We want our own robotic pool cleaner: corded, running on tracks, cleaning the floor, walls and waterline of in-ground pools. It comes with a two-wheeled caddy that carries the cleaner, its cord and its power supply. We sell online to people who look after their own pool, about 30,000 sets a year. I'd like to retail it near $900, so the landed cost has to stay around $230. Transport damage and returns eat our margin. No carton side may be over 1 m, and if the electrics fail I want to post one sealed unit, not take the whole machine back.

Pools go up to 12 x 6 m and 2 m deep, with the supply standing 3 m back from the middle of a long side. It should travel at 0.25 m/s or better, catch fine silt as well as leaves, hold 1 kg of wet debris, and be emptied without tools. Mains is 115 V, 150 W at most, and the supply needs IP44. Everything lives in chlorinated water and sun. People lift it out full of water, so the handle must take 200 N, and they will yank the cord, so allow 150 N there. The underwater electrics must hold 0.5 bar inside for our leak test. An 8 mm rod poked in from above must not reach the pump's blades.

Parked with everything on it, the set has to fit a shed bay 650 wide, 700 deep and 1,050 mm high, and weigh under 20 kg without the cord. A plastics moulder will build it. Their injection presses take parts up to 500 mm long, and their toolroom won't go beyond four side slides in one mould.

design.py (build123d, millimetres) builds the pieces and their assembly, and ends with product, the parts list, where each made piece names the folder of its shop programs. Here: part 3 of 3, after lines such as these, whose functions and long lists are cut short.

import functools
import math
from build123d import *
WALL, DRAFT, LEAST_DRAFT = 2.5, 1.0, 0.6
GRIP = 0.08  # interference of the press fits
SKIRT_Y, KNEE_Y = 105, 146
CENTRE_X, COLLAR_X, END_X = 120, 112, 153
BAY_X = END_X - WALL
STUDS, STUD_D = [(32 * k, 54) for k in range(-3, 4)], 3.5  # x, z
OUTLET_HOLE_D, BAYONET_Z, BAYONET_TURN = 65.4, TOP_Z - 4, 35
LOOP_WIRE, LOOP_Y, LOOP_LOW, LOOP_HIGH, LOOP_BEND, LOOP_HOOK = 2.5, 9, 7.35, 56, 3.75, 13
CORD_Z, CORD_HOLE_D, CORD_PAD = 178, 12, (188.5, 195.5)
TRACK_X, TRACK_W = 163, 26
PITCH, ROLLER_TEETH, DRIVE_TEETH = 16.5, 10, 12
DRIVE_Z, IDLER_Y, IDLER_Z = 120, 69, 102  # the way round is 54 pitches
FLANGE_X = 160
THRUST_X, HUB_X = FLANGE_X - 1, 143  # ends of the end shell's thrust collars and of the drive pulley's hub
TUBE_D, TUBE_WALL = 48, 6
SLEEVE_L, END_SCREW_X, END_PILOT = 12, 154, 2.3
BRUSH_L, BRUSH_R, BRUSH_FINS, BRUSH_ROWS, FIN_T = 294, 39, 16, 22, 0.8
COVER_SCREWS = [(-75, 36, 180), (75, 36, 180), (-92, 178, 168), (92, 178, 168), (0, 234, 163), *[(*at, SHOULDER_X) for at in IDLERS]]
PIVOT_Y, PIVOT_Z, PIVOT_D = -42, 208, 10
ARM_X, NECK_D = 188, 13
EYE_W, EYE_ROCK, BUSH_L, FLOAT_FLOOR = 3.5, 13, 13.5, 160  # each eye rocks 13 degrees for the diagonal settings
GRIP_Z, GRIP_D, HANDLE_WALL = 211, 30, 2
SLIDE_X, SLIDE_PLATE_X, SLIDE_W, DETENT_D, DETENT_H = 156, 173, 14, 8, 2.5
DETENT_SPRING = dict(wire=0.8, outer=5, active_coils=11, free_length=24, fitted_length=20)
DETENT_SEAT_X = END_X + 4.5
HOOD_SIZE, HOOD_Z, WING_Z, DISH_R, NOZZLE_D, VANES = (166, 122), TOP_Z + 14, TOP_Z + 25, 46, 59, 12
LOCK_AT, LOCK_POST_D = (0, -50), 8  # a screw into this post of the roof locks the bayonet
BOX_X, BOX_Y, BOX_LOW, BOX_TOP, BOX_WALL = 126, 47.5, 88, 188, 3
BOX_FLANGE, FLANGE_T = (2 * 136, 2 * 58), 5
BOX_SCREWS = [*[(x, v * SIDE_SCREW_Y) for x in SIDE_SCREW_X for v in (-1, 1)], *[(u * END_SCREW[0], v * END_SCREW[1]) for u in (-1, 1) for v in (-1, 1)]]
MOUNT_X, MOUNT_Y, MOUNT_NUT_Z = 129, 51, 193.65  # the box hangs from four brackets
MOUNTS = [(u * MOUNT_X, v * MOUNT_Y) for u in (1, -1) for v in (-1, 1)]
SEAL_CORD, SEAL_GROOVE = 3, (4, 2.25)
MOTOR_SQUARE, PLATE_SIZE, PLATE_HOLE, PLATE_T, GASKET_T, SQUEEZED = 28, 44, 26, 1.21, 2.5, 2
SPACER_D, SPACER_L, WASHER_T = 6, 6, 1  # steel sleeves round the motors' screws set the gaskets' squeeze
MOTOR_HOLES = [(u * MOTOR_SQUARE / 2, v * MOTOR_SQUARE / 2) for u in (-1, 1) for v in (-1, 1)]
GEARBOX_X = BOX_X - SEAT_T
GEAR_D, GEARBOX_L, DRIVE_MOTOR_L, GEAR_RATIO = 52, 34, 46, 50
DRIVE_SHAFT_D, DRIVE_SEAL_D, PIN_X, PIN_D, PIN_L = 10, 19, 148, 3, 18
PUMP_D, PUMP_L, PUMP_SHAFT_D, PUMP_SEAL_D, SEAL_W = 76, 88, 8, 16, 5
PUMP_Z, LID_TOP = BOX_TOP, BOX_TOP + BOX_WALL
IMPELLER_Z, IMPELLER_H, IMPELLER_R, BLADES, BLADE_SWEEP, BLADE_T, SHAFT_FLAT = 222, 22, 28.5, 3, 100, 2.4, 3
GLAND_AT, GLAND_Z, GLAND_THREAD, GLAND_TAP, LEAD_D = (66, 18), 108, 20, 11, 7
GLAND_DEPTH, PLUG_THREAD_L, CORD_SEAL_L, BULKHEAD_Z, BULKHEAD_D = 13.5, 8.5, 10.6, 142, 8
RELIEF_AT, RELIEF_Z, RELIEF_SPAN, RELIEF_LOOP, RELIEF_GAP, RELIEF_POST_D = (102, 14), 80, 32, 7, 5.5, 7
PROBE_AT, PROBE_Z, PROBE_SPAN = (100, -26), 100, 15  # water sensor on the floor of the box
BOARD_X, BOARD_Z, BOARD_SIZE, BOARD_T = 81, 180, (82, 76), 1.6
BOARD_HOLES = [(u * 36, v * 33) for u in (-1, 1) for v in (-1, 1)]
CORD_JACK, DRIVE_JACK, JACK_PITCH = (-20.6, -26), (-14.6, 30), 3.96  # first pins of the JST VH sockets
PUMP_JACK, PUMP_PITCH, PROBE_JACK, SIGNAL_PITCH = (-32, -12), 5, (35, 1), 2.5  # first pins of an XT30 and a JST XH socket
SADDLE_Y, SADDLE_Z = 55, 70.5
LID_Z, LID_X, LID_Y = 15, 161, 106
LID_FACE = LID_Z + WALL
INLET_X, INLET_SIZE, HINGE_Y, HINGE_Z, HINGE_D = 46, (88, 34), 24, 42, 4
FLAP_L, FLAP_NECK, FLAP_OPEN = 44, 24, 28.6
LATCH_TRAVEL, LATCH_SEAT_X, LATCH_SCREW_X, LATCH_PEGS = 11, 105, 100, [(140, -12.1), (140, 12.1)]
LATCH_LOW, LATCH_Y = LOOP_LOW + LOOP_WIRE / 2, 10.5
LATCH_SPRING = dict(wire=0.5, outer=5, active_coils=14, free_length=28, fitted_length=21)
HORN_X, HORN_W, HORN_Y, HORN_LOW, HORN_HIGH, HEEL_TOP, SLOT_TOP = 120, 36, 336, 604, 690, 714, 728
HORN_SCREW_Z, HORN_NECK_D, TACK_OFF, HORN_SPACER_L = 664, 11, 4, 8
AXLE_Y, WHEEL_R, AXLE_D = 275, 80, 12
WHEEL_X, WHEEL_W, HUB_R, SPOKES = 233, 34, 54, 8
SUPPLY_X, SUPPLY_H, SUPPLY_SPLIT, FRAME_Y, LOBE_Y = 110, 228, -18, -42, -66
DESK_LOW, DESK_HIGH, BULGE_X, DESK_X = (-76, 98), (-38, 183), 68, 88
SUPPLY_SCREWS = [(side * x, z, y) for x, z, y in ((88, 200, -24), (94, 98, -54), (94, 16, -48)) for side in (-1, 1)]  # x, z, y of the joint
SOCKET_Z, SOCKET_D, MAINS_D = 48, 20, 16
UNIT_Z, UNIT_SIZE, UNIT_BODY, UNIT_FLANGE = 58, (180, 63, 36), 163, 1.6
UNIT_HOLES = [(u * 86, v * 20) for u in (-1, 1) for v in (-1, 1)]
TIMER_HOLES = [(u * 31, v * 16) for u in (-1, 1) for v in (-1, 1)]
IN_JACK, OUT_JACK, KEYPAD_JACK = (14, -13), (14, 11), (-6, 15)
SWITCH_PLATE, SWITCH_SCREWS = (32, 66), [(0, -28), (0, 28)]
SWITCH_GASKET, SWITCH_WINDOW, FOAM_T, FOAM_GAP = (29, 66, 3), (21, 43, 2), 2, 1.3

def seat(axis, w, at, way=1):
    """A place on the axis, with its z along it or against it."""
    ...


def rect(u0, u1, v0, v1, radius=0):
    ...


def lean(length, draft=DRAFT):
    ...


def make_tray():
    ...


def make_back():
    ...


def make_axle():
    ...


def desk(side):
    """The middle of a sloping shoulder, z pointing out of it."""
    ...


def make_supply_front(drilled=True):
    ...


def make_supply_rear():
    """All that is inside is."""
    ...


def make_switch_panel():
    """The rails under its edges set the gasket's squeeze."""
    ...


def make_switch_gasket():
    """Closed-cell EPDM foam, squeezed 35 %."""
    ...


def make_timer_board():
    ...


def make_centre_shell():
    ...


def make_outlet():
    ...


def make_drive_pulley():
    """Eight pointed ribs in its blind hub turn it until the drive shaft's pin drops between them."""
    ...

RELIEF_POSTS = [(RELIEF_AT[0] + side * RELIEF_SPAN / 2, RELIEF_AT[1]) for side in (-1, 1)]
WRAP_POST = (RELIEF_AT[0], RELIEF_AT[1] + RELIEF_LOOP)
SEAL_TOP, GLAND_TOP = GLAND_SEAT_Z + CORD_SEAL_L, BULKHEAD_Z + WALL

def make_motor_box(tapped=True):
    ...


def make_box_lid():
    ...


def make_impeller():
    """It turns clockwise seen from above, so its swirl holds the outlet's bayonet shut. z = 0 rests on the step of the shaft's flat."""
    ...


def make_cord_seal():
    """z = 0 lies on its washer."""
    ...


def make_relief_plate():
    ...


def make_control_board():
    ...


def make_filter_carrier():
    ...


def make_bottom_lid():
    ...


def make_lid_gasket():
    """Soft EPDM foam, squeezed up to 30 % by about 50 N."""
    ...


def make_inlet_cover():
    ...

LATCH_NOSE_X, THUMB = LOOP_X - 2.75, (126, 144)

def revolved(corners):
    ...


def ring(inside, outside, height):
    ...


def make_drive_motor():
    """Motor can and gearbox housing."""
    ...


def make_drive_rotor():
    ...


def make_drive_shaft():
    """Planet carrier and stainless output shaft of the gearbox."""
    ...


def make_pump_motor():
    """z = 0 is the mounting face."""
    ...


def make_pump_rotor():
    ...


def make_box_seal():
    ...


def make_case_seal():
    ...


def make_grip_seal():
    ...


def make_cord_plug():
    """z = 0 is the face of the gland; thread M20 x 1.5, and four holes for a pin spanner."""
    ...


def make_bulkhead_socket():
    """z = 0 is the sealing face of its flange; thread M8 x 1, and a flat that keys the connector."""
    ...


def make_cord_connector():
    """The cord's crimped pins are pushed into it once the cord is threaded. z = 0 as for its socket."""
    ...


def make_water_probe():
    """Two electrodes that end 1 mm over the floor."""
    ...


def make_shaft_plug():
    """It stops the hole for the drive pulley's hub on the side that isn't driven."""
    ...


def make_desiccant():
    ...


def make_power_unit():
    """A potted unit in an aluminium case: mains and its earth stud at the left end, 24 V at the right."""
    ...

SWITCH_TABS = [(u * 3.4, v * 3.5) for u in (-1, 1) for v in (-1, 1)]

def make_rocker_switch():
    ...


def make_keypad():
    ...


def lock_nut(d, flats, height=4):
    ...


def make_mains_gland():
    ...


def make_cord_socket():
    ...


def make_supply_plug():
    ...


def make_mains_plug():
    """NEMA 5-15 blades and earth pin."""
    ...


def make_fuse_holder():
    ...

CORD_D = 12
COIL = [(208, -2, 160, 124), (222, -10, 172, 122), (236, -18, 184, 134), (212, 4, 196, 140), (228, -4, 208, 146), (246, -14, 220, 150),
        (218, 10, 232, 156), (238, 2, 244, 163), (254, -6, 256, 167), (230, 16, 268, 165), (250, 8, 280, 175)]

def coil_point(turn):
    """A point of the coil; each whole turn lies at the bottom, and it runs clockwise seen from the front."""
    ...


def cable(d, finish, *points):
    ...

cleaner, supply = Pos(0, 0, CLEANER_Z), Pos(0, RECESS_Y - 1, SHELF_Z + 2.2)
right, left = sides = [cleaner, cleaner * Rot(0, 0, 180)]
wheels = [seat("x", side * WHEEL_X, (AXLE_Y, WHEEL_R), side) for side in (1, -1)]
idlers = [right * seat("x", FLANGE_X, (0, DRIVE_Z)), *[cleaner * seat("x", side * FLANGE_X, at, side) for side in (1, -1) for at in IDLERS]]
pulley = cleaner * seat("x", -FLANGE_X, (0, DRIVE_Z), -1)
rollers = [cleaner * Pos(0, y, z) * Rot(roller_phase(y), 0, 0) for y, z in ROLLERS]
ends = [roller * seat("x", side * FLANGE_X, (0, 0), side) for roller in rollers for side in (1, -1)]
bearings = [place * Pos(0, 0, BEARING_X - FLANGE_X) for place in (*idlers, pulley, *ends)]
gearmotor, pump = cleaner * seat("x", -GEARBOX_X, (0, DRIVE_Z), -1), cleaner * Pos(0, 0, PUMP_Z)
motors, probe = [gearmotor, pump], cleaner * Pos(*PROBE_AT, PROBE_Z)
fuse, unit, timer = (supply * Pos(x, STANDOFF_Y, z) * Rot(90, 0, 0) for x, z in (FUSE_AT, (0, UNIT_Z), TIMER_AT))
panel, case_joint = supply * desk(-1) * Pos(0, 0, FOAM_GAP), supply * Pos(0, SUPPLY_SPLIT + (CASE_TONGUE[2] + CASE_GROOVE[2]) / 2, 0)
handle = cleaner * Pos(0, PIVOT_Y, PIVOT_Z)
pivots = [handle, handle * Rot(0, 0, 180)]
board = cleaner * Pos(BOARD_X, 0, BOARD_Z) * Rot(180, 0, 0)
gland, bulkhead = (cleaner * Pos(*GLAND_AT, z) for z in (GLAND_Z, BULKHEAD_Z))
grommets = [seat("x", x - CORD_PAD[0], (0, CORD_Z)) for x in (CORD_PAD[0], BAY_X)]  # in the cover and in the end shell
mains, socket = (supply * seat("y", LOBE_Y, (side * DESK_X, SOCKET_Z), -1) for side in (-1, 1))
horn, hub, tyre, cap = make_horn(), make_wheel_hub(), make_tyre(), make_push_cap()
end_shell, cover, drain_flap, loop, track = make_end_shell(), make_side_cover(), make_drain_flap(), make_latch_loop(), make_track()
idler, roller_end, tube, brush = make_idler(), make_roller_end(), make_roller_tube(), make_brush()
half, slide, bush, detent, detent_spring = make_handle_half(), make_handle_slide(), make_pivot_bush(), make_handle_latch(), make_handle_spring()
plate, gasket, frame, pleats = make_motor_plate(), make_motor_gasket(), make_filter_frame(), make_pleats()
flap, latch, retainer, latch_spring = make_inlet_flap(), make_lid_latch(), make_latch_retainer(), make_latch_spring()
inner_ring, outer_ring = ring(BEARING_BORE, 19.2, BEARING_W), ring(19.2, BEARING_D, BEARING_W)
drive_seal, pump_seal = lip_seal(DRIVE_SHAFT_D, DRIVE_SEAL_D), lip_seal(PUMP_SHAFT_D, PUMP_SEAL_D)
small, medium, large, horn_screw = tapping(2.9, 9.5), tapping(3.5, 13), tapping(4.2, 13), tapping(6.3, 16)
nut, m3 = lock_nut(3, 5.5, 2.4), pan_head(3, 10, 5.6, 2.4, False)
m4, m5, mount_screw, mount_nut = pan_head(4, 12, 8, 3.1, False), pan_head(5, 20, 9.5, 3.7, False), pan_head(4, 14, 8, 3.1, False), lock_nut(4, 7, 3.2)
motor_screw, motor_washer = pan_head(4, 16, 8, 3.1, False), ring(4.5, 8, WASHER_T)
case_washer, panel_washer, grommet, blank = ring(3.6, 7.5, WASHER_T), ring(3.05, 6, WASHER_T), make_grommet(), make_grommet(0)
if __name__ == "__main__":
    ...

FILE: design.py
    motor_spacer, horn_spacer, loop_clip = ring(4.3, SPACER_D, SPACER_L), ring(HORN_NECK_D + 0.5, 18, HORN_SPACER_L), ring(LOOP_WIRE - GRIP, 7, 1.2)
    insert, foot, wheel_washer, horn_washer = revolved(rect(2.5, 3, -8, 0)), revolved(rect(0, 5, -3, 0)), ring(13, 24, 2.5), ring(6.4, 18, 1.6)

    assembly = Compound(children=[
        Location() * make_tray(),  # Tray-1
        Location() * make_back(),  # Back-1
        *[Pos(side * HORN_X, 0, 0) * horn for side in (1, -1)],  # Horn
        *[seat("y", HORN_Y + TACK_OFF, (side * HORN_X, HORN_SCREW_Z)) * horn_spacer for side in (1, -1)],  # Horn spacer
        *[seat("y", HORN_Y + TACK_OFF + HORN_SPACER_L, (side * HORN_X, HORN_SCREW_Z)) * horn_washer for side in (1, -1)],  # Horn washer
        *[seat("y", HORN_Y + TACK_OFF + HORN_SPACER_L + 1.6, (side * HORN_X, HORN_SCREW_Z)) * horn_screw for side in (1, -1)],  # Horn screw
        seat("x", 0, (AXLE_Y, WHEEL_R)) * make_axle(),  # Axle-1
        *[place * Pos(0, 0, -3) * wheel_washer for place in wheels],  # Wheel washer
        *[place * hub for place in wheels],  # Wheel hub
        *[place * tyre for place in wheels],  # Tyre
        *[place * Pos(0, 0, WHEEL_W + 0.4) * cap for place in wheels],  # Push cap
        supply * make_supply_rear(),  # Supply rear-1
        supply * make_supply_front(),  # Supply front-1
        case_joint * make_case_seal(),  # Case seal-1
        case_joint * make_grip_seal(),  # Grip seal-1
        *[supply * seat("y", y + WALL, (x, z)) * case_washer for x, z, y in SUPPLY_SCREWS],  # Supply washer
        *[supply * seat("y", y + WALL + WASHER_T, (x, z)) * medium for x, z, y in SUPPLY_SCREWS],  # Supply screw
        *[supply * Pos(x, y, lean(y - SUPPLY_SPLIT)) * foot for x in (-80, 80) for y in (-11, -39)],  # Supply foot
        unit * make_power_unit(),  # Power unit-1
        *[unit * Pos(*at, UNIT_FLANGE) * small for at in UNIT_HOLES],  # Unit screw
        timer * make_timer_board(),  # Timer board-1
        *[timer * Pos(*at, BOARD_T) * small for at in TIMER_HOLES],  # Timer screw
        fuse * make_fuse_holder(),  # Fuse holder-1
        fuse * Pos(0, 0, 2) * small,  # Fuse screw-1
        panel * Pos(0, 0, -(FOAM_GAP + FOAM_T) / 2) * make_switch_gasket(),  # Switch gasket-1
        panel * make_switch_panel(),  # Switch panel-1
        *[panel * Pos(*at, 2) * panel_washer for at in SWITCH_SCREWS],  # Panel washer
        *[panel * Pos(*at, 2 + WASHER_T) * m3 for at in SWITCH_SCREWS],  # Panel screw
        *[supply * desk(-1) * Pos(*at, -WALL - 2.4) * nut for at in SWITCH_SCREWS],  # Panel nut
        panel * Pos(0, 0, 2) * make_rocker_switch(),  # Rocker switch-1
        supply * desk(1) * make_keypad(),  # Keypad-1
        mains * make_mains_gland(),  # Mains gland-1
        mains * Pos(0, 0, -WALL - 4) * lock_nut(MAINS_D, 20),  # Gland nut-1
        socket * make_cord_socket(),  # Cord socket-1
        socket * Pos(0, 0, -WALL - 4) * lock_nut(SOCKET_D, 24),  # Socket nut-1
        socket * make_supply_plug(),  # Supply plug-1
        Pos(-60, 372, 0) * Rot(0, 0, 180) * make_mains_plug(),  # Mains plug-1
        cleaner * make_centre_shell(),  # Centre shell-1
        *[place * end_shell for place in sides],  # End shell
        *[place * cover for place in sides],  # Side cover
        *[place * seat("x", x - WALL, (y, z), -1) * large for place in sides for y, z, x in COVER_SCREWS],  # Cover screw
        *[place * Pos(0, -SKIRT_Y, STUDS[0][1]) * Rot(90, 0, 0) * drain_flap for place in sides],  # Drain flap
        *[place * loop for place in sides],  # Latch loop
        *[place * seat("x", THRUST_X, (y, LOOP_HIGH)) * loop_clip for place in sides for y in (-LOOP_Y, LOOP_Y)],  # Loop clip
        right * seat("x", BAY_X - 2, (0, DRIVE_Z)) * make_shaft_plug(),  # Shaft plug-1
        cleaner * make_outlet(),  # Outlet-1
        cleaner * Pos(*LOCK_AT, HOOD_Z) * small,  # Outlet screw-1
        *[right * place * grommet for place in grommets],  # Grommet
        *[left * place * blank for place in grommets],  # Blanking plug
        *[place * half for place in pivots],  # Handle half
        *[place * slide for place in pivots],  # Handle slide
        *[place * seat("x", ARM_X - 0.2, (0, 0)) * insert for place in pivots],  # Slide insert
        *[place * seat("x", ARM_X - 0.2, (0, 0)) * bush for place in pivots],  # Pivot bush
        *[place * seat("x", ARM_X - 0.2 + BUSH_L, (0, 0)) * m5 for place in pivots],  # Handle screw
        *[place * seat("x", END_X, (0, 0)) * detent for place in pivots],  # Handle latch
        *[place * seat("x", DETENT_SEAT_X, (0, 0)) * detent_spring for place in pivots],  # Handle spring
        *[place * Pos(TRACK_X + TRACK_W / 2, 0, 0) * track for place in sides],  # Track
        *[place * idler for place in idlers],  # Idler
        pulley * make_drive_pulley(),  # Drive pulley-1
        *[place * roller_end for place in ends],  # Roller end
        *[place * seat("x", 0, (0, 0)) * tube for place in rollers],  # Roller tube
        *[place * seat("x", 0, (0, 0)) * Rot(0, 0, -180 / BRUSH_FINS) * brush for place in rollers],  # Brush
        *[place * seat("x", side * (TUBE_D / 2 + 2.5), (0, END_SCREW_X - FLANGE_X), side) * small for place in ends for side in (1, -1)],  # Roller screw
        *[place * inner_ring for place in bearings],  # Inner ring
        *[place * outer_ring for place in bearings],  # Outer ring
        cleaner * make_motor_box(),  # Motor box-1
        cleaner * make_box_lid(),  # Box lid-1
        cleaner * Pos(0, 0, BOX_TOP - SEAL_GROOVE[1] / 2) * make_box_seal(),  # Box seal-1
        *[cleaner * seat("z", BOX_TOP - FLANGE_T, at, -1) * medium for at in BOX_SCREWS],  # Box screw
        *[cleaner * seat("z", BOX_TOP - FLANGE_T, at, -1) * mount_screw for at in MOUNTS],  # Mount screw
        *[cleaner * Pos(*at, MOUNT_NUT_Z) * mount_nut for at in MOUNTS],  # Mount nut
        gearmotor * make_drive_motor(),  # Drive motor-1
        gearmotor * make_drive_rotor(),  # Drive rotor-1
        gearmotor * make_drive_shaft(),  # Drive shaft-1
        gearmotor * seat("x", -PIN_L / 2, (0, PIN_X - GEARBOX_X)) * revolved(rect(0, PIN_D / 2, 0, PIN_L)),  # Drive pin-1
        *[cleaner * seat("x", -BOX_X - 1 - k * SEAL_W, (0, DRIVE_Z), -1) * drive_seal for k in (0, 1)],  # Drive seal
        pump * make_pump_motor(),  # Pump motor-1
        pump * make_pump_rotor(),  # Pump rotor-1
        *[cleaner * Pos(0, 0, LID_TOP + 1 + k * SEAL_W) * pump_seal for k in (0, 1)],  # Pump seal
        *[place * Pos(0, 0, SPACER_L - (SQUEEZED + GASKET_T) / 2) * gasket for place in motors],  # Motor gasket
        *[place * Pos(*at) * motor_spacer for place in motors for at in MOTOR_HOLES],  # Motor spacer
        *[place * Pos(0, 0, SPACER_L) * plate for place in motors],  # Motor plate
        *[place * Pos(*at, SPACER_L + PLATE_T) * motor_washer for place in motors for at in MOTOR_HOLES],  # Motor washer
        *[place * Pos(*at, SPACER_L + PLATE_T + WASHER_T) * motor_screw for place in motors for at in MOTOR_HOLES],  # Motor screw
        cleaner * Pos(0, 0, IMPELLER_Z) * make_impeller(),  # Impeller-1
        cleaner * Pos(0, 0, IMPELLER_Z + IMPELLER_H) * m4,  # Impeller screw-1
        board * make_control_board(),  # Control board-1
        *[board * Pos(*at, BOARD_T) * small for at in BOARD_HOLES],  # Board screw
        probe * make_water_probe(),  # Water probe-1
        probe * Pos(0, 0, 2) * small,  # Probe screw-1
        cleaner * Pos(-78, -34, BOX_LOW + BOX_WALL) * make_desiccant(),  # Desiccant-1
        bulkhead * make_bulkhead_socket(),  # Bulkhead socket-1
        bulkhead * Pos(0, 0, WALL) * lock_nut(BULKHEAD_D, 13),  # Bulkhead nut-1
        bulkhead * make_cord_connector(),  # Cord connector-1
        gland * Pos(0, 0, GLAND_DEPTH) * make_cord_seal(),  # Cord seal-1
        gland * Pos(0, 0, GLAND_DEPTH - 1) * ring(8.4, 18, 1),  # Seal washer-1
        gland * make_cord_plug(),  # Cord plug-1
        cleaner * Pos(*RELIEF_AT, RELIEF_Z) * make_relief_plate(),  # Relief plate-1
        *[cleaner * seat("z", RELIEF_Z - WALL, at, -1) * small for at in RELIEF_POSTS],  # Relief screw
        cleaner * make_filter_carrier(),  # Filter carrier-1
        *[place * frame for place in sides],  # Filter frame
        *[place * pleats for place in sides],  # Pleats
        cleaner * make_bottom_lid(),  # Bottom lid-1
        cleaner * Pos(0, 0, LID_FACE) * make_lid_gasket(),  # Lid gasket-1
        *[cleaner * Pos(side * INLET_X, HINGE_Y, HINGE_Z) * flap for side in (1, -1)],  # Inlet flap
        cleaner * make_inlet_cover(),  # Inlet cover-1
        *[place * latch for place in sides],  # Lid latch
        *[place * retainer for place in sides],  # Latch retainer
        *[place * seat("x", LATCH_SEAT_X, (0, (LATCH_LOW + LID_Z) / 2)) * latch_spring for place in sides],  # Latch spring
        *[place * seat("z", LID_Z - WALL, (LATCH_SCREW_X, 0), -1) * small for place in sides],  # Retainer screw
    ])

    X, Y, Z, NX, NY, NZ = [1, 0, 0], [0, 1, 0], [0, 0, 1], [-1, 0, 0], [0, -1, 0], [0, 0, -1]
    TAUPE, CADDY, CASE, WHITE, GREY, BLACK = "#756b5c plastic", "#d2c9c6 plastic", "#bdb4aa plastic", "#ebe8ea plastic", "#b4b2b0 plastic", "black plastic"
    POM = "acetal (POM)"
    made = {
        "Tray": ("HDPE", CADDY), "Back": ("HDPE", CADDY), "Horn": ("HDPE", CADDY), "Axle": ("mild steel S235", "zinc steel"),
        "Wheel hub": ("PP", "#ece4cc plastic"), "Tyre": ("rubber NR", "black rubber"),
        "Supply rear": ("PC-ABS V0", CASE), "Supply front": ("PC-ABS V0", CASE), "Switch panel": ("PC-ABS V0", BLACK), "Switch gasket": ("foam", "black rubber"), "Timer board": ("FR4", "green plastic"),
        "Centre shell": ("ASA", WHITE), "End shell": ("ASA", TAUPE), "Side cover": ("ASA", TAUPE), "Outlet": ("ASA", "#dcd7d2 plastic"),
        "Drain flap": ("TPE", GREY), "Latch loop": ("stainless steel 316", "stainless steel"),
        "Handle half": ("PP", TAUPE), "Handle slide": (POM, "#4a443c plastic"), "Pivot bush": (POM, BLACK), "Handle latch": (POM, WHITE), "Handle spring": ("stainless steel 304", "stainless steel"),
        "Track": ("TPU", "#dedad2 plastic"), "Idler": (POM, WHITE), "Drive pulley": (POM, WHITE), "Roller end": (POM, WHITE), "Roller tube": ("PVC", WHITE), "Brush": ("TPE", "#4f464b plastic"),
        "Motor box": ("PP-GF30", BLACK), "Box lid": ("PP-GF30", BLACK), "Motor plate": ("stainless steel 316", "stainless steel"), "Motor gasket": ("rubber EPDM", "black rubber"),
        "Impeller": ("PA6-GF30", BLACK), "Control board": ("FR4", "green plastic"), "Cord seal": ("rubber EPDM", "black rubber"), "Relief plate": (POM, WHITE),
        "Filter carrier": ("ABS", BLACK), "Filter frame": ("ABS", BLACK), "Bottom lid": ("ABS", GREY), "Lid gasket": ("foam", "black rubber"), "Inlet flap": (POM, GREY),
        "Inlet cover": ("ABS", GREY), "Lid latch": (POM, GREY), "Latch retainer": ("ABS", GREY), "Latch spring": ("stainless steel 304", "stainless steel"),
    }
    stainless = {  # A4; the metric screws have a locking patch
        "TAPPING 2.9x9.5": ["Roller screw", "Board screw", "Probe screw", "Relief screw", "Retainer screw", "Timer screw", "Unit screw", "Fuse screw", "Outlet screw"],
        "TAPPING 3.5x13": ["Supply screw", "Box screw"], "TAPPING 4.2x13": ["Cover screw"], "TAPPING 6.3x16": ["Horn screw"],
        "ISO7045 M4x16": ["Motor screw"], "ISO7045 M4x12": ["Impeller screw"], "ISO7045 M4x14": ["Mount screw"], "ISO4032 M4": ["Mount nut"], "ISO7045 M5x20": ["Handle screw"],
        "ISO7089 M12": ["Wheel washer"], "large washer 6.4 x 18 x 1.6": ["Horn washer"], "shim washer 8.4 x 18 x 1": ["Seal washer"], "ISO2338 3x18": ["Drive pin"],
        "spacer sleeve 4.3 x 6 x 6": ["Motor spacer"], "push-on lock washer 2.5": ["Loop clip"],
        "bonded EPDM sealing washer 4.5 x 8 x 1": ["Motor washer"], "bonded EPDM sealing washer 3.6 x 7.5 x 1": ["Supply washer"], "bonded EPDM sealing washer 3.05 x 6 x 1": ["Panel washer"],
    }

    def bought(name, finish, material, grams, *threads):
        return {"bought": name, "finish": finish, "material": material, "grams": grams, **({"threads": list(threads)} if threads else {})}

    def thread(male, d, pitch, start, end, at=(0, 0)):
        return {"male": male, "d": d, "pitch": pitch, "from": [*at, start], "to": [*at, end]}

    GEARMOTOR, PUMP = "brushed motor 24 V 25 W with 50:1 planetary gearbox, stainless shaft", "brushed pump motor 24 V 75 W 3000 rpm, stainless shaft"
    tapped = [thread(False, 4, 0.7, 0, -10, at) for at in MOTOR_HOLES]
    shaft_tip = IMPELLER_Z + IMPELLER_H - 3 - PUMP_Z
    pieces = {
        **{name: {"folder": name.lower().replace(" ", "_"), "material": material, "finish": finish} for name, (material, finish) in made.items()},
        **{name: {"bought": size, "material": "stainless steel 316", "finish": "stainless steel"} for size, names in stainless.items() for name in names},
        "Slide insert": {"bought": "INSERT M5x8"}, "Supply foot": {"bought": "FOOT 10x3"}, "Horn spacer": bought("nylon spacer 11.5 x 18 x 8", WHITE, "PA6", 1.4),
        # The supply's case and the panel's screws insulate; the power unit's metal case is earthed
        "Panel screw": {"bought": "ISO7045 M3x10", "material": "PA6", "finish": BLACK}, "Panel nut": {"bought": "ISO4032 M3", "material": "PA6", "finish": BLACK},
        # acetal rings with stainless balls, wetted by the pool's water
        "Inner ring": bought("BEARING 6902", WHITE, POM, 1.5), "Outer ring": bought("BEARING 6902", WHITE, POM, 5),
        "Drive motor": bought(GEARMOTOR, "steel", "steel", 520, *tapped), "Drive rotor": bought(GEARMOTOR, "copper", "steel", 160),
        "Drive shaft": bought(GEARMOTOR, "stainless steel", "stainless steel 316", 190),
        "Pump motor": bought(PUMP, "blackened steel", "steel", 1080, *tapped),
        "Pump rotor": bought(PUMP, "stainless steel", "stainless steel 316", 700, thread(False, 4, 0.7, shaft_tip, shaft_tip - 12)),
        "Drive seal": bought("radial shaft seal 10 x 19 x 5 NBR", "black rubber", "rubber NBR", 2), "Pump seal": bought("radial shaft seal 8 x 16 x 5 NBR", "black rubber", "rubber NBR", 1.5),
        "Box seal": bought("O-ring 212 x 3 EPDM", "black rubber", "rubber EPDM", 5.5), "Desiccant": bought("silica gel bag 15 g", "#c9a066 plastic", "paper", 16),
        "Pleats": bought("pleated cellulose and polyester filter pack, 5 micron", "#e9e4d6 plastic", "polyester paper", 85),
        "Grommet": bought("cable grommet 7 x 12 EPDM", "black rubber", "rubber EPDM", 2), "Blanking plug": bought("blanking grommet 12 EPDM", TAUPE, "rubber EPDM", 2),
        "Shaft plug": bought("tapered plug 25 EPDM", "black rubber", "rubber EPDM", 2), "Water probe": bought("water probe with two stainless electrodes", WHITE, "PA6", 1),
        "Cord plug": bought("gland pressure screw M20 x 1.5", WHITE, "PA6", 4, thread(True, GLAND_THREAD, 1.5, -1, PLUG_THREAD_L)),
        "Push cap": bought("push-on axle cap 12 mm", "chrome", "spring steel", 5),
        "Bulkhead socket": bought("keyed two-pole bulkhead socket 24 V 10 A IP68 with leads", BLACK, "PA6", 5, thread(True, BULKHEAD_D, 1, 0, 9)),
        "Bulkhead nut": bought("lock nut M8 x 1", BLACK, "PA6", 0.5, thread(False, BULKHEAD_D, 1, 0, 4)),
        "Cord connector": bought("keyed two-pole crimp connector 24 V 10 A", WHITE, "PA6", 2),
        "Power unit": bought("potted switch-mode safety power supply 115 V to 24 V DC 200 W IP67, adjustable, with overload and thermal cut-out", "aluminium", "aluminium", 850),
        "Case seal": bought("sponge cord ring 270 x 2 EPDM", "black rubber", "foam", 1.4), "Grip seal": bought("sponge cord ring 108 x 2 EPDM", "black rubber", "foam", 0.5),
        "Fuse holder": bought("shrouded chassis fuse holder with fuse 5 x 20 T 3.15 A 250 V", BLACK, "PA6 V0", 6),
        "Rocker switch": bought("lit two-pole rocker switch 125 V 10 A IP65 with panel seal", "#a01c20 plastic", "PA6 V0", 6),
        "Keypad": bought("self-adhesive membrane keypad with one key and two LEDs", "#3b3540 plastic", "PET", 4),
        "Mains gland": bought("GLAND M16", BLACK, "PA6", 8), "Gland nut": bought("gland lock nut M16 x 1.5", BLACK, "PA6", 2, thread(False, MAINS_D, 1.5, 0, 4)),
        "Cord socket": bought("keyed two-pole panel socket 24 V 10 A IP67", BLACK, "PA6", 12, thread(True, SOCKET_D, 1.5, 0, -9)),
        "Socket nut": bought("lock nut M20 x 1.5", BLACK, "PA6", 2, thread(False, SOCKET_D, 1.5, 0, 4)),
        "Supply plug": bought("keyed two-pole cord plug 24 V 10 A IP67", BLACK, "PA6", 18), "Mains plug": bought("earthed mains plug NEMA 5-15 125 V", BLACK, "PVC", 30),
    }

    def each(name, *numbers):
        return [f"{name}-{n}" for n in (numbers if len(numbers) > 1 else range(1, numbers[0] + 1))]

    def span(name, first, last):
        return [f"{name}-{n}" for n in range(first, last + 1)]

    def at(place, x=0, y=0, z=0):
        return list((place * Pos(x, y, z)).position)

    def way(place, x=0, y=0, z=1):
        return list((place * Pos(x, y, z)).position - place.position)

    HANDS = list(enumerate(("right", "left"), 1))
    IDLER_NAMES = ["centre idler", "right front idler", "right rear idler", "left front idler", "left rear idler"]
    ROLLER_NAMES = list(enumerate(("front roller", "rear roller")))
    roller_parts = [[f"Roller tube-{k + 1}", f"Brush-{k + 1}", *span("Roller end", 2 * k + 1, 2 * k + 2), *span("Roller screw", 4 * k + 1, 4 * k + 4), *span("Outer ring", 2 * k + 7, 2 * k + 8)] for k in (0, 1)]
    singles = ["Centre shell", "Outlet", "Outlet screw", "Bulkhead socket", "Bulkhead nut", "Cord connector", "Motor box", "Box lid", "Box seal", "Drive motor", "Pump motor", "Control board", "Desiccant", "Cord seal", "Seal washer",
               "Cord plug", "Relief plate", "Filter carrier", "Bottom lid", "Lid gasket", "Inlet cover", "Shaft plug", "Water probe", "Probe screw"]
    counted = {"End shell": 2, "Side cover": 2, "Cover screw": 14, "Drain flap": 2, "Latch loop": 2, "Track": 2, "Inner ring": 10, "Box screw": len(BOX_SCREWS), "Mount screw": 4, "Mount nut": 4, "Loop clip": 4, "Motor spacer": 8,
               "Drive seal": 2, "Pump seal": 2, "Grommet": 2, "Blanking plug": 2, "Motor washer": 8,
               "Motor gasket": 2, "Motor plate": 2, "Motor screw": 8, "Board screw": 4, "Relief screw": 2, "Filter frame": 2, "Pleats": 2, "Latch retainer": 2, "Latch spring": 2, "Retainer screw": 2}
    bodies = {
        "caddy": ["Tray-1"],
        **{f"{hand} wheel": [f"Wheel hub-{n}", f"Tyre-{n}"] for n, hand in HANDS},
        "cleaner": [*[f"{name}-1" for name in singles], *[copy for name, count in counted.items() for copy in each(name, count)]],
        "drive": ["Drive shaft-1", "Drive pin-1", "Drive pulley-1", "Outer ring-6"], "drive rotor": ["Drive rotor-1"],
        "pump": ["Pump rotor-1", "Impeller-1", "Impeller screw-1"],
        **{name: [f"Idler-{n}", f"Outer ring-{n}"] for n, name in enumerate(IDLER_NAMES, 1)},
        **{name: roller_parts[k] for k, name in ROLLER_NAMES},
        **{f"{hand} slide": [f"{name}-{n}" for name in ("Handle slide", "Slide insert", "Pivot bush", "Handle screw", "Handle spring")] for n, hand in HANDS},
        **{f"{hand} detent": [f"Handle latch-{n}"] for n, hand in HANDS},
        "handle": each("Handle half", 2),
        **{f"{hand} latch": [f"Lid latch-{n}"] for n, hand in HANDS},
        **{f"{hand} flap": [f"Inlet flap-{n}"] for n, hand in HANDS},
    }

    def joint(name, kind, on, place, axis, **words):
        return {"name": name, "type": kind, "on": on, "moves": name, "at": place, "axis": axis, **words}

    FOLD = (-78.1, 116)
    joints = [
        *[joint(f"{hand} wheel", "hinge", "caddy", at(wheels[n - 1], z=WHEEL_W / 2), X) for n, hand in HANDS],
        {**joint("travel", "slide", "caddy", at(cleaner), NY, range=[0, 420], lifts_off=True, comes_out=True), "moves": "cleaner"},
        joint("drive", "hinge", "cleaner", at(bearings[5]), X), joint("drive rotor", "hinge", "cleaner", at(gearmotor, z=-GEARBOX_L), X),
        joint("pump", "hinge", "cleaner", at(pump), NZ),  # the shaft's flat drives the impeller; its patch-locked screw only keeps it on
        *[joint(name, "hinge", "cleaner", at(bearings[k]), X) for k, name in enumerate(IDLER_NAMES)],
        *[joint(name, "hinge", "cleaner", at(rollers[k]), X) for k, name in ROLLER_NAMES],
        *[joint(f"{hand} slide", "slide", "cleaner", at(pivots[n - 1], SLIDE_PLATE_X), Y, range=[0, -2 * PIVOT_Y], holds_by=[f"Handle latch-{n}", f"End shell-{n}"]) for n, hand in HANDS],
        *[joint(f"{hand} detent", "slide", f"{hand} slide", at(pivots[n - 1], SLIDE_X), way(pivots[n - 1], 1, 0, 0), range=[0, DETENT_H + 0.1]) for n, hand in HANDS],
        # The handle swings freely; under water its float holds it up
        joint("handle", "hinge", "right slide", at(handle, ARM_X + EYE_W / 2), X, range=list(FOLD), holds_by="posed", after={"travel": 120}),
        *[joint(f"{hand} latch", "slide", "cleaner", at(sides[n - 1], THUMB[0], 0, LATCH_LOW + 2), way(sides[n - 1], -1, 0, 0), range=[0, LATCH_TRAVEL]) for n, hand in HANDS],
        *[joint(f"{hand} flap", "hinge", "cleaner", at(cleaner, (3 - 2 * n) * INLET_X, HINGE_Y, HINGE_Z), NX, range=[0, FLAP_OPEN], holds_by="load") for n, hand in HANDS],
    ]
    stops = [
        *[{"joint": f"{hand} slide", "at": end, "between": [f"Handle slide-{n}", f"Side cover-{n}"]} for n, hand in HANDS for end in (0, -2 * PIVOT_Y)],
        *[{"joint": "handle", "at": end, "between": [f"Handle half-{n}", "Side cover-1"]} for n, end in zip((2, 1), FOLD)],
        *[{"joint": f"{hand} latch", "at": end, "between": [f"Lid latch-{n}", f"Latch retainer-{n}"]} for n, hand in HANDS for end in (0, LATCH_TRAVEL)],
        *[{"joint": f"{hand} flap", "at": end, "between": [f"Inlet flap-{n}", other]} for n, hand in HANDS for end, other in ((0, "Bottom lid-1"), (FLAP_OPEN, "Inlet cover-1"))],
    ]
    couples = [
        {"follows": "drive rotor", "drive": "drive", "ratio": GEAR_RATIO, "between": ["Drive rotor-1", "Drive shaft-1"], "unit": True},
        *[{"follows": name, "drive": "drive", "between": [f"Roller end-{2 * k + 2}", "Drive pulley-1"], "belt": "Track-2"} for k, name in ROLLER_NAMES],
        *[{"follows": IDLER_NAMES[n - 1], "drive": "drive", "between": [f"Idler-{n}", "Drive pulley-1"], "belt": "Track-2", "crossed": True} for n in (4, 5)],
        *[{"follows": IDLER_NAMES[n - 1], "drive": ROLLER_NAMES[k][1], "between": [f"Idler-{n}", f"Roller end-{2 * k + 1}"], "belt": "Track-1", "crossed": n > 1} for n, k in ((1, 0), (2, 0), (3, 1))],
    ]
    wheel_copies = [*each("Idler", 5), "Drive pulley-1", *each("Roller end", 4)]
    posts = ["Side cover-1", "End shell-1", "End shell-1", "End shell-2", "End shell-2", "Side cover-2", *each("Side cover", 2) * 2]
    joins = [
        ["Axle-1", "Tray-1", "press"], ["Axle-1", "Back-1", "press"],  # the wheels and their caps keep the axle in
        *[[f"Supply foot-{n}", f"Supply {'rear' if n % 2 else 'front'}-1", "glue"] for n in range(1, 5)], *[[copy, "Back-1", "rests"] for copy in each("Supply foot", 4)],
        ["Keypad-1", "Supply front-1", "glue"], ["Rocker switch-1", "Switch panel-1", "snap"],
        ["Supply plug-1", "Cord socket-1", "press"],  # pushed in and locked by its ring
        ["Outlet-1", "Centre shell-1", "snap"],  # a bayonet that ends in a detent and is locked by a screw
        *[[f"{name}-{k}", f"{wall}-{n}", "snap"] for n, name in enumerate(("Grommet", "Blanking plug"), 1) for k, wall in enumerate(("Side cover", "End shell"), 1)],
        ["Shaft plug-1", "End shell-1", "press"], ["Cord connector-1", "Bulkhead socket-1", "press"], *[[f"Mount nut-{n}", f"End shell-{(n + 1) // 2}", "press"] for n in range(1, 5)],
        ["Handle half-1", "Handle half-2", "weld"], ["Drive pin-1", "Drive shaft-1", "press"], ["Desiccant-1", "Motor box-1", "rests"],
        ["Lid gasket-1", "Bottom lid-1", "glue"], ["Inlet cover-1", "Bottom lid-1", "press"],  # on tapered posts, so that it pulls off
        *[[f"Loop clip-{n}", f"Latch loop-{(n + 1) // 2}", "press"] for n in range(1, 5)],
        *[[f"{a}-{n}", b if "-" in b else f"{b}-{n}", how] for n in (1, 2) for a, b, how in (
            ("Push cap", "Axle-1", "press"),
            ("Tyre", "Wheel hub", "press"), ("Brush", "Roller tube", "press"),  # stretched by 2 %
            ("Slide insert", "Handle slide", "press"),
            ("End shell", "Centre shell-1", "glue"),  # solvent-cemented in the collar
            ("Drain flap", "Centre shell-1", "snap"), ("Latch loop", "End shell", "press"), ("Drive seal", "Motor box-1", "press"), ("Pump seal", "Box lid-1", "press"),
            ("Filter frame", "Filter carrier-1", "snap"), ("Pleats", "Filter frame", "glue"))],
        # Shoulders and thrust collars keep the bearings in place, however tight a moulded seat comes out
        *[[f"Outer ring-{n}", copy, "press"] for n, copy in enumerate(wheel_copies, 1)], *[[f"Inner ring-{n}", copy, "press"] for n, copy in enumerate(posts, 1)],
    ]

    def put(copies, direction=None, travel=30, **words):
        return {"put": [copies] if isinstance(copies, str) else copies, **({"from": direction, "travel": travel} if direction else {}), **words}

    def group(name, *steps):
        return {"group": name, "steps": list(steps)}

    def bearing(n, side):
        return put([f"Inner ring-{n}", f"Outer ring-{n}"], side, 22)

    def cover_screws(n):
        """They come up through the open bottom."""
        return put(span("Cover screw", 7 * n - 6, 7 * n), path=[[50 * IN[n][0], 0, 0], [0, 0, -250]])

    def motor_fixing(n, side, travel):
        four = (4 * n - 3, 4 * n)
        return [put(span("Motor spacer", *four), side, 10), put(f"Motor gasket-{n}", side, travel), put(f"Motor plate-{n}", side, travel),
                put(span("Motor washer", *four), side, 8), put(span("Motor screw", *four), side, 20)]

    OUT, IN, FACE = {1: X, 2: NX}, {1: NX, 2: X}, {1: NY, 2: Y}
    order = [
        group("box lid", put("Box lid-1"), put("Pump seal-1", Z, 14), put("Pump seal-2", Z, 10), put(["Pump motor-1", "Pump rotor-1"], NZ, 70), *motor_fixing(2, Z, 56),
              put("Control board-1", NZ, 20), put(each("Board screw", 4), NZ, 14)),
        # The leads of socket, drive motor and probe are long enough to be plugged in while the lid stands beside the box
        group("motor unit", put("Motor box-1"), put("Drive seal-1", NX, 14), put("Drive seal-2", NX, 10), put("Bulkhead socket-1", NZ, 70), put("Bulkhead nut-1", Z, 50),
              put(["Drive motor-1", "Drive rotor-1", "Drive shaft-1"], path=[[38, 0, 0], [0, 0, 110]]), *motor_fixing(1, NX, 30),
              put("Drive pin-1", NZ, 20), put("Water probe-1", Z, 100), put("Probe screw-1", Z, 100), put("Desiccant-1", Z, 110),
              put("Box seal-1", Z, 10), put("@box lid", Z, 100), put(each("Box screw", len(BOX_SCREWS)), NZ, 120), put("Impeller-1", Z, 26), put("Impeller screw-1", Z, 16)),
        group("centre", put("Centre shell-1"), *[put(f"Drain flap-{n}", FACE[n], 14) for n in (1, 2)]),
        *[group(f"{hand} end", put(f"End shell-{n}"), put(f"Latch loop-{n}", IN[n], 50), put(span("Loop clip", 2 * n - 1, 2 * n), OUT[n], 8),
                put(span("Mount nut", 2 * n - 1, 2 * n), IN[n], 24), put("Grommet-2" if n == 1 else "Blanking plug-2", OUT[n], 16)) for n, hand in HANDS],
        *[group(name, put(f"Idler-{n}"), bearing(n, X if n < 4 else NX)) for n, name in enumerate(IDLER_NAMES, 1)],
        group("pulley", put("Drive pulley-1"), bearing(6, NX)),
        *[group(name, put(f"Roller tube-{k + 1}"), *[step for n in (1, 2) for step in (put(f"Roller end-{2 * k + n}", OUT[n], 22), bearing(6 + 2 * k + n, OUT[n]))],
                *[put(each("Roller screw", 4 * k + n, 4 * k + n + 2), way(rollers[k], z=3 - 2 * n), 14) for n in (1, 2)], put(f"Brush-{k + 1}", in_place="wound")) for k, name in ROLLER_NAMES],
        *[group(f"{hand} slide", put(f"Handle slide-{n}"), put(f"Slide insert-{n}", OUT[n], 12), put(f"Handle spring-{n}", IN[n], 26), put(f"Handle latch-{n}", IN[n], 16)) for n, hand in HANDS],
        group("right cover", put("Side cover-1"), put("Grommet-1", X, 16)),
        group("left cover", put("Side cover-2"), put("Blanking plug-1", NX, 16)),
        group("handle", put("Handle half-1"), put("Handle half-2", Y, 10)),
        *[group(f"{hand} panel", put(f"Filter frame-{n}"), put(f"Pleats-{n}", FACE[n], 20)) for n, hand in HANDS],
        group("filter", put("Filter carrier-1"), put("@right panel", NZ, 150), put("@left panel", NZ, 150)),
        group("lid", put("Bottom lid-1"), put("Lid gasket-1", Z, 45), put(each("Inlet flap", 2), Z, 20), put("Inlet cover-1", Z, 16)),
        # Each track goes over its pulleys from the side, before its cover
        group("cleaner", put("@centre"), put("@left end", NX, 12), put("@right end", X, 12), put("Shaft plug-1", X, 14),
              put("@right front idler", X, 35), put("@right rear idler", X, 35), put("@centre idler", X, 35), put("Track-1", X, 35), put("@right slide", X, 25),
              put("@right cover", X, 90), cover_screws(1), put("@front roller", NX, 400), put("@rear roller", NX, 400),
              put("@pulley", NX, 50), put("@left front idler", NX, 35), put("@left rear idler", NX, 35), put("Track-2", NX, 35), put("@left slide", NX, 25),
              put("@left cover", NX, 90), cover_screws(2),
              put("@motor unit", path=[[10, 0, -0.12], [0, 0, -260]]), put(each("Mount screw", 4), NZ, 190),  # up through the open bottom, then its shaft slides into the pulley
              # The bare cord is threaded through grommets, plug, washer and seal; its connector then goes into the shut box from outside
              put("Cord connector-1", NZ, 140), put("Cord seal-1", NZ, 130), put("Seal washer-1", NZ, 120), put("Cord plug-1", NZ, 120), put("Relief plate-1", NZ, 80), put(each("Relief screw", 2), NZ, 90),
              put("Outlet-1", Z, 65, turn={"at": at(cleaner), "axis": Z, "angle": BAYONET_TURN}), put("Outlet screw-1", Z, 20),
              put("@handle", Z, 100), *[put(f"{name}-{n}", OUT[n], 26) for name in ("Pivot bush", "Handle screw") for n in (1, 2)],
              put("@filter", NZ, 160), put("@lid", NZ, 60), *[put(f"Lid latch-{n}", path=[[IN[n][0] * LATCH_TRAVEL, 0, 0], [0, 0, -12]]) for n in (1, 2)],
              put(each("Latch spring", 2), NZ, 10), put(each("Latch retainer", 2), NZ, 12), put(each("Retainer screw", 2), NZ, 16)),
        group("supply front", put("Supply front-1"), put("Switch gasket-1", way(desk(-1)), 20), put("Switch panel-1", way(desk(-1)), 20), put(each("Panel washer", 2), way(desk(-1)), 12),
              put(each("Panel screw", 2), way(desk(-1)), 14), put(each("Panel nut", 2), path=[way(desk(-1), z=-5), [0, 70, 0]]),
              put("Rocker switch-1", way(desk(-1)), 26),
              put("Keypad-1", NY, 12), put("Mains gland-1", NY, 40), put("Gland nut-1", Y, 55), put("Cord socket-1", NY, 50), put("Socket nut-1", Y, 55)),
        group("supply", put("Supply rear-1"), put("Power unit-1", NY, 60), put(each("Unit screw", 4), NY, 50), put("Timer board-1", NY, 50), put(each("Timer screw", 4), NY, 14),
              put("Fuse holder-1", NY, 50), put("Fuse screw-1", NY, 24), put(["Case seal-1", "Grip seal-1"], NY, 50), put("@supply front", NY, 50),
              put(each("Supply washer", len(SUPPLY_SCREWS)), Y, 60), put(each("Supply screw", len(SUPPLY_SCREWS)), Y, 68), put(each("Supply foot", 4), NZ, 8), put("Supply plug-1", NY, 50)),
        *[group(f"{hand} wheel", put(f"Wheel hub-{n}"), put(f"Tyre-{n}", IN[n], 35)) for n, hand in HANDS],
        put("Tray-1"), put("Back-1", Z, 150), put("Axle-1", X, 520),
        *[step for n, hand in HANDS for step in (put(f"Wheel washer-{n}", OUT[n], 46), put(f"@{hand} wheel", OUT[n], 44), put(f"Push cap-{n}", OUT[n], 12))],
        put(each("Horn", 2), NY, 70), put(each("Horn spacer", 2), Y, 44), put(each("Horn washer", 2), Y, 40), put(each("Horn screw", 2), Y, 50),
        put("@supply", NY, 70), put("@cleaner", path=[[0, 0, 30], [0, -420, 0]]), put("Mains plug-1", Y, 30),
    ]

    # Rails: mains 115 V 1.5 A from a ground-fault outlet, through the fuse and both poles of the rocker switch (the only stop) to the power unit, whose stud takes the earth core.
    #   25 V DC, regulated, 5 A in use and 5.5 A at most, from that unit (it could give 8 A, and loses 8 W) through the timer board, socket and cord (two cores of 1.5 square millimetres, 0.39 ohm)
    #   to the bulkhead socket and J1 of the control board, which gets 23 V; 5 V 30 mA from each board's regulator to its processor.
    # Drive motor, 1.5 A (3.5 A peak): H-bridge U3, from J2.  Pump motor, 3.5 A at its working point of 0.2 N m (10.4 A peak): transistor Q1, its shunt and comparator U4, from J3.
    #   Both peaks are chopped, so stalled they draw 1.7 A and 3.5 A from the cord. The processor starts them softly in turn, slows the pump to hold the total to 5.5 A, and stops it when its current is that of running dry.
    turns = [k / 12 for k in range(1, 12 * len(COIL) - 2)]
    splice, neck = ("caddy", (236, 196, 238), (-0.1, -1, -0.25)), ("caddy", (226, 56, 223), (-0.2, -1, 0.05))
    bend, drop_x, low_z, wrap = 3 * LEAD_D, BOX_X + 5, RELIEF_Z + RELIEF_GAP / 2, (RELIEF_POST_D + LEAD_D) / 2 + 0.3
    (first_x, post_y), (last_x, _) = RELIEF_POSTS
    anchorage = [((drop_x, post_y - wrap, low_z + drop_x - last_x), NZ), ((last_x, post_y - wrap, low_z), NX), ((RELIEF_AT[0] + RELIEF_SPAN / 4, post_y + 3, low_z), Y),
                 ((WRAP_POST[0], WRAP_POST[1] + wrap, low_z), NX), ((RELIEF_AT[0] - RELIEF_SPAN / 4, post_y + 3, low_z), NY), ((first_x, post_y - wrap, low_z), NX)]
    cables = [
        cable(CORD_D, "#b9b0ab plastic", ("caddy", at(socket, z=38), NY), *[("caddy", coil_point(t), (coil_point(t + 0.005) - coil_point(t - 0.005)).normalized()) for t in turns],
              ("caddy", (268, 232, 340), (-0.2, -0.1, -1)), splice),
        cable(CORD_D + 1, "#332a27 rubber", splice, neck),
        cable(LEAD_D, "#2b2320 rubber", neck, ("cleaner", at(cleaner, CORD_PAD[1] + 4, 0, CORD_Z), NX), ("cleaner", at(cleaner, drop_x + bend, 0, CORD_Z), NX),
              ("cleaner", at(cleaner, drop_x, 0, CORD_Z - bend), NZ), *[("cleaner", at(cleaner, *point), heading) for point, heading in anchorage],
              ("cleaner", at(cleaner, *GLAND_AT, low_z + bend), Z), ("cleaner", at(cleaner, *GLAND_AT, SEAL_TOP + 0.3), Z)),
        cable(LEAD_D, "black rubber", ("caddy", at(mains, z=-10), NY), ("caddy", at(mains, z=25), NY), ("caddy", (-140, 182, 280), (-1, 0, -0.5)), ("caddy", (-222, 226, 232), (-0.6, 1, -0.3)),
              ("caddy", (-236, 320, 200), (0, 1, -0.5)), ("caddy", (-200, 372, 90), (0.4, 0, -1)), ("caddy", (-94, 372, 13), X)),
    ]

    def wire(colour, body, *points, d=2.6):
        """A core of 1.5 square millimetres; a thinner d is one of 0.75 or a signal's. The mains cores have 0.75 in a second sleeve."""
        cables.append(cable(d, f"{colour} plastic", *[(body, *point) for point in points]))

    def pin(place, jack, number, along=(1, 0), pitch=JACK_PITCH):
        return at(place, *[u + number * pitch * v for u, v in zip(jack, along)], BOARD_T)

    def terminal(side, y):
        return at(unit, side * UNIT_BODY / 2, y, UNIT_SIZE[2] / 2)

    neutral_in, neutral_out, live_in, live_out = (at(panel, *SWITCH_TABS[k], -15) for k in (1, 0, 3, 2))
    behind = way(panel, z=-1)
    for n, (colour, side) in enumerate((("red", -1), ("black", 1))):
        wire(colour, "cleaner", (at(bulkhead, 1.5 * side, 0, 9), Z), (at(cleaner, 86, 2, 150 + 1.5 * side), (1, -1, -0.5)), (at(cleaner, 110, 14, 132 + 1.5 * side), Y),
             (at(cleaner, 88, 35, 132 + 1.5 * side), NX), (at(cleaner, 62.4 + 2 * side, 31, 152), (0, -0.3, 1)), (pin(board, CORD_JACK, n), Z))
        wire(colour, "cleaner", (pin(board, PUMP_JACK, 1 - n, (0, -1), PUMP_PITCH), NZ), (at(pump, 51, 8 * -side, -45), NZ), (at(pump, PUMP_D / 2 + 4, 7 * -side, 26 - PUMP_L), NX))
        wire(colour, "cleaner", (pin(board, DRIVE_JACK, n), NZ), (at(pump, 36, -41, 1.5 * side - 36), NX), (at(pump, -22, -41, 1.5 * side - 24), NX),
             (at(pump, -48, -20, 1.5 * side - 18), Y),
             (at(gearmotor, GEAR_D / 2 + 2, 7 * side, 8 - GEARBOX_L - DRIVE_MOTOR_L), NZ), d=2)
        wire("blue", "cleaner", (pin(board, PROBE_JACK, n, (0, -1), SIGNAL_PITCH), NZ), (at(cleaner, 98, -12, 140 + side), NX), (at(cleaner, 56, -22, 128 + side), (0, -0.5, -1)),
             (at(cleaner, 78, -32, 120 + side), X), (at(probe, -side * PROBE_SPAN / 2, 0, 6), NZ), d=1.2)
        wire(colour, "caddy", (terminal(1, 10 + 3 * side), X), (at(supply, 91, -28 + 2 * side, 80), (-0.3, 0, 1)), (at(supply, 83.5, -32 + 2 * side, 94), (-0.6, -0.2, 1)),
             (at(supply, 66, -38 + 2 * side, 112), (-1, 0, 1)), (pin(timer, IN_JACK, n), Y))
        wire(colour, "caddy", (pin(timer, OUT_JACK, n), NY), (at(supply, 77 - 2 * side, -44, 126), (0.4, 0, -1)), (at(supply, 83 - 2 * side, -54, 92), (0.3, 0.2, -1)),
             (at(supply, DESK_X + 4 - 2 * side, -38, 60), NZ), (at(socket, 3 * side, 0, -16), NY))
    live, neutral, earth = ((at(mains, u, v, -10), Y) for u, v in ((1.4, 1.4), (1.4, -1.4), (-1.4, 0)))
    wire("black", "caddy", live, (at(supply, -85, -42, 70), Z), (at(supply, -84, -40, 91), (0.3, 0.2, 1)), (at(supply, -70, -24, 100), (1, 1, 0.7)), (at(fuse, 0, -16, 6), Z))
    wire("black", "caddy", (at(fuse, 0, 16, 6), Z), (at(supply, -74, -24, 155), NX), (live_in, way(panel)))
    wire("white", "caddy", neutral, (at(supply, -101, -38, 72), Z), (at(supply, -103, -30, 118), Z), (neutral_in, way(panel)))
    wire("black", "caddy", (live_out, behind), (at(supply, -83, -26, 110), NZ), (at(supply, -84.5, -28, 94), (-0.2, 0, -1)), (at(supply, -90, -28, 78), NZ), (terminal(-1, 12), X))
    wire("white", "caddy", (neutral_out, behind), (at(supply, -88, -24, 120), (0.4, 0.2, -1)), (at(supply, -84.5, -21, 98), NZ), (at(supply, -94, -25, 74), NZ), (terminal(-1, 4), X))
    wire("#7fb83a", "caddy", earth, (at(supply, -96, -38, 42), Y), (at(unit, -UNIT_BODY / 2 - 6, -10, UNIT_SIZE[2] / 2), X))
    wire("grey", "caddy", (at(supply * desk(1), 0, 2, -3), behind), (at(supply, 60, -38, 154), NX), (pin(timer, KEYPAD_JACK, 1, pitch=SIGNAL_PITCH), Y), d=1)

    product = {
        "name": "Robotic pool cleaner with caddy",
        "yearly": 30000,
        "pieces": pieces,
        "bodies": bodies,
        "joins": joins,
        "joints": joints,
        "stops": stops,
        "couples": couples,
        "loops": [{"between": ["handle", "left slide"], "at": at(pivots[1], ARM_X + EYE_W / 2), "axis": X}],
        "followers": [{"joint": f"{hand} detent", "between": [f"Handle latch-{n}", f"End shell-{n}"], "toward": -1} for n, hand in HANDS],
        "springs": [
            *[{"copy": f"Handle spring-{n}", "from": [f"{hand} slide", at(pivots[n - 1], DETENT_SEAT_X + DETENT_SPRING["fitted_length"])], "to": [f"{hand} detent", at(pivots[n - 1], DETENT_SEAT_X)]} for n, hand in HANDS],
            *[{"copy": f"Latch spring-{n}", "from": ["cleaner", at(sides[n - 1], LATCH_SEAT_X, 0, (LATCH_LOW + LID_Z) / 2)],
               "to": [f"{hand} latch", at(sides[n - 1], LATCH_SEAT_X + LATCH_SPRING["fitted_length"], 0, (LATCH_LOW + LID_Z) / 2)]} for n, hand in HANDS],
        ],
        "drives": [
            {"joint": "drive", "by": ["Drive motor-1", "Drive shaft-1"], "rated": 2.2, "peak": 5, "speed": 510},
            {"joint": "pump", "by": ["Pump motor-1", "Pump rotor-1"], "rated": 0.24, "peak": 0.6, "speed": 17400},
        ],
        "tools": [{"on": "Filter carrier-1", "at": at(cleaner, z=SADDLE_Z), "payload_kg": 1}],  # wet debris
        "cables": cables,
        "order": order,
        "show": [
            {"move": {"pump": 1440, "right flap": FLAP_OPEN, "left flap": FLAP_OPEN}, "seconds": 0.8, "steady": True},
            {"move": {"pump": 4320, "drive": 180, "travel": 6 * PITCH}, "seconds": 1.4, "steady": True},
            {"move": {"pump": 7200, "drive": 0, "travel": 0}, "seconds": 1.4, "steady": True},
            {"move": {"right flap": 0, "left flap": 0, "handle": 90}, "seconds": 1},
            {"move": {"handle": 0, "right slide": -PIVOT_Y}, "seconds": 1},
            {"move": {"right slide": 0}, "seconds": 0.6},
        ],
        "spec": {"grams": 17250, "volts": 115, "watts": 150, "ip": 44,
                 "flows": [{"of": "water", "bar": 0.1, "in": at(cleaner, INLET_X, 0, LID_FACE + 2), "out": at(cleaner, 18, 0, WING_Z - 4),
                            "open": {"right flap": FLAP_OPEN, "left flap": FLAP_OPEN}}],
                 "loads": [{"on": "Handle half-1", "newtons": 200, "way": Z, "at": at(handle, z=GRIP_Z)},  # lifted full of water
                           {"in": "Motor box-1", "bar": 0.5}]},
    }
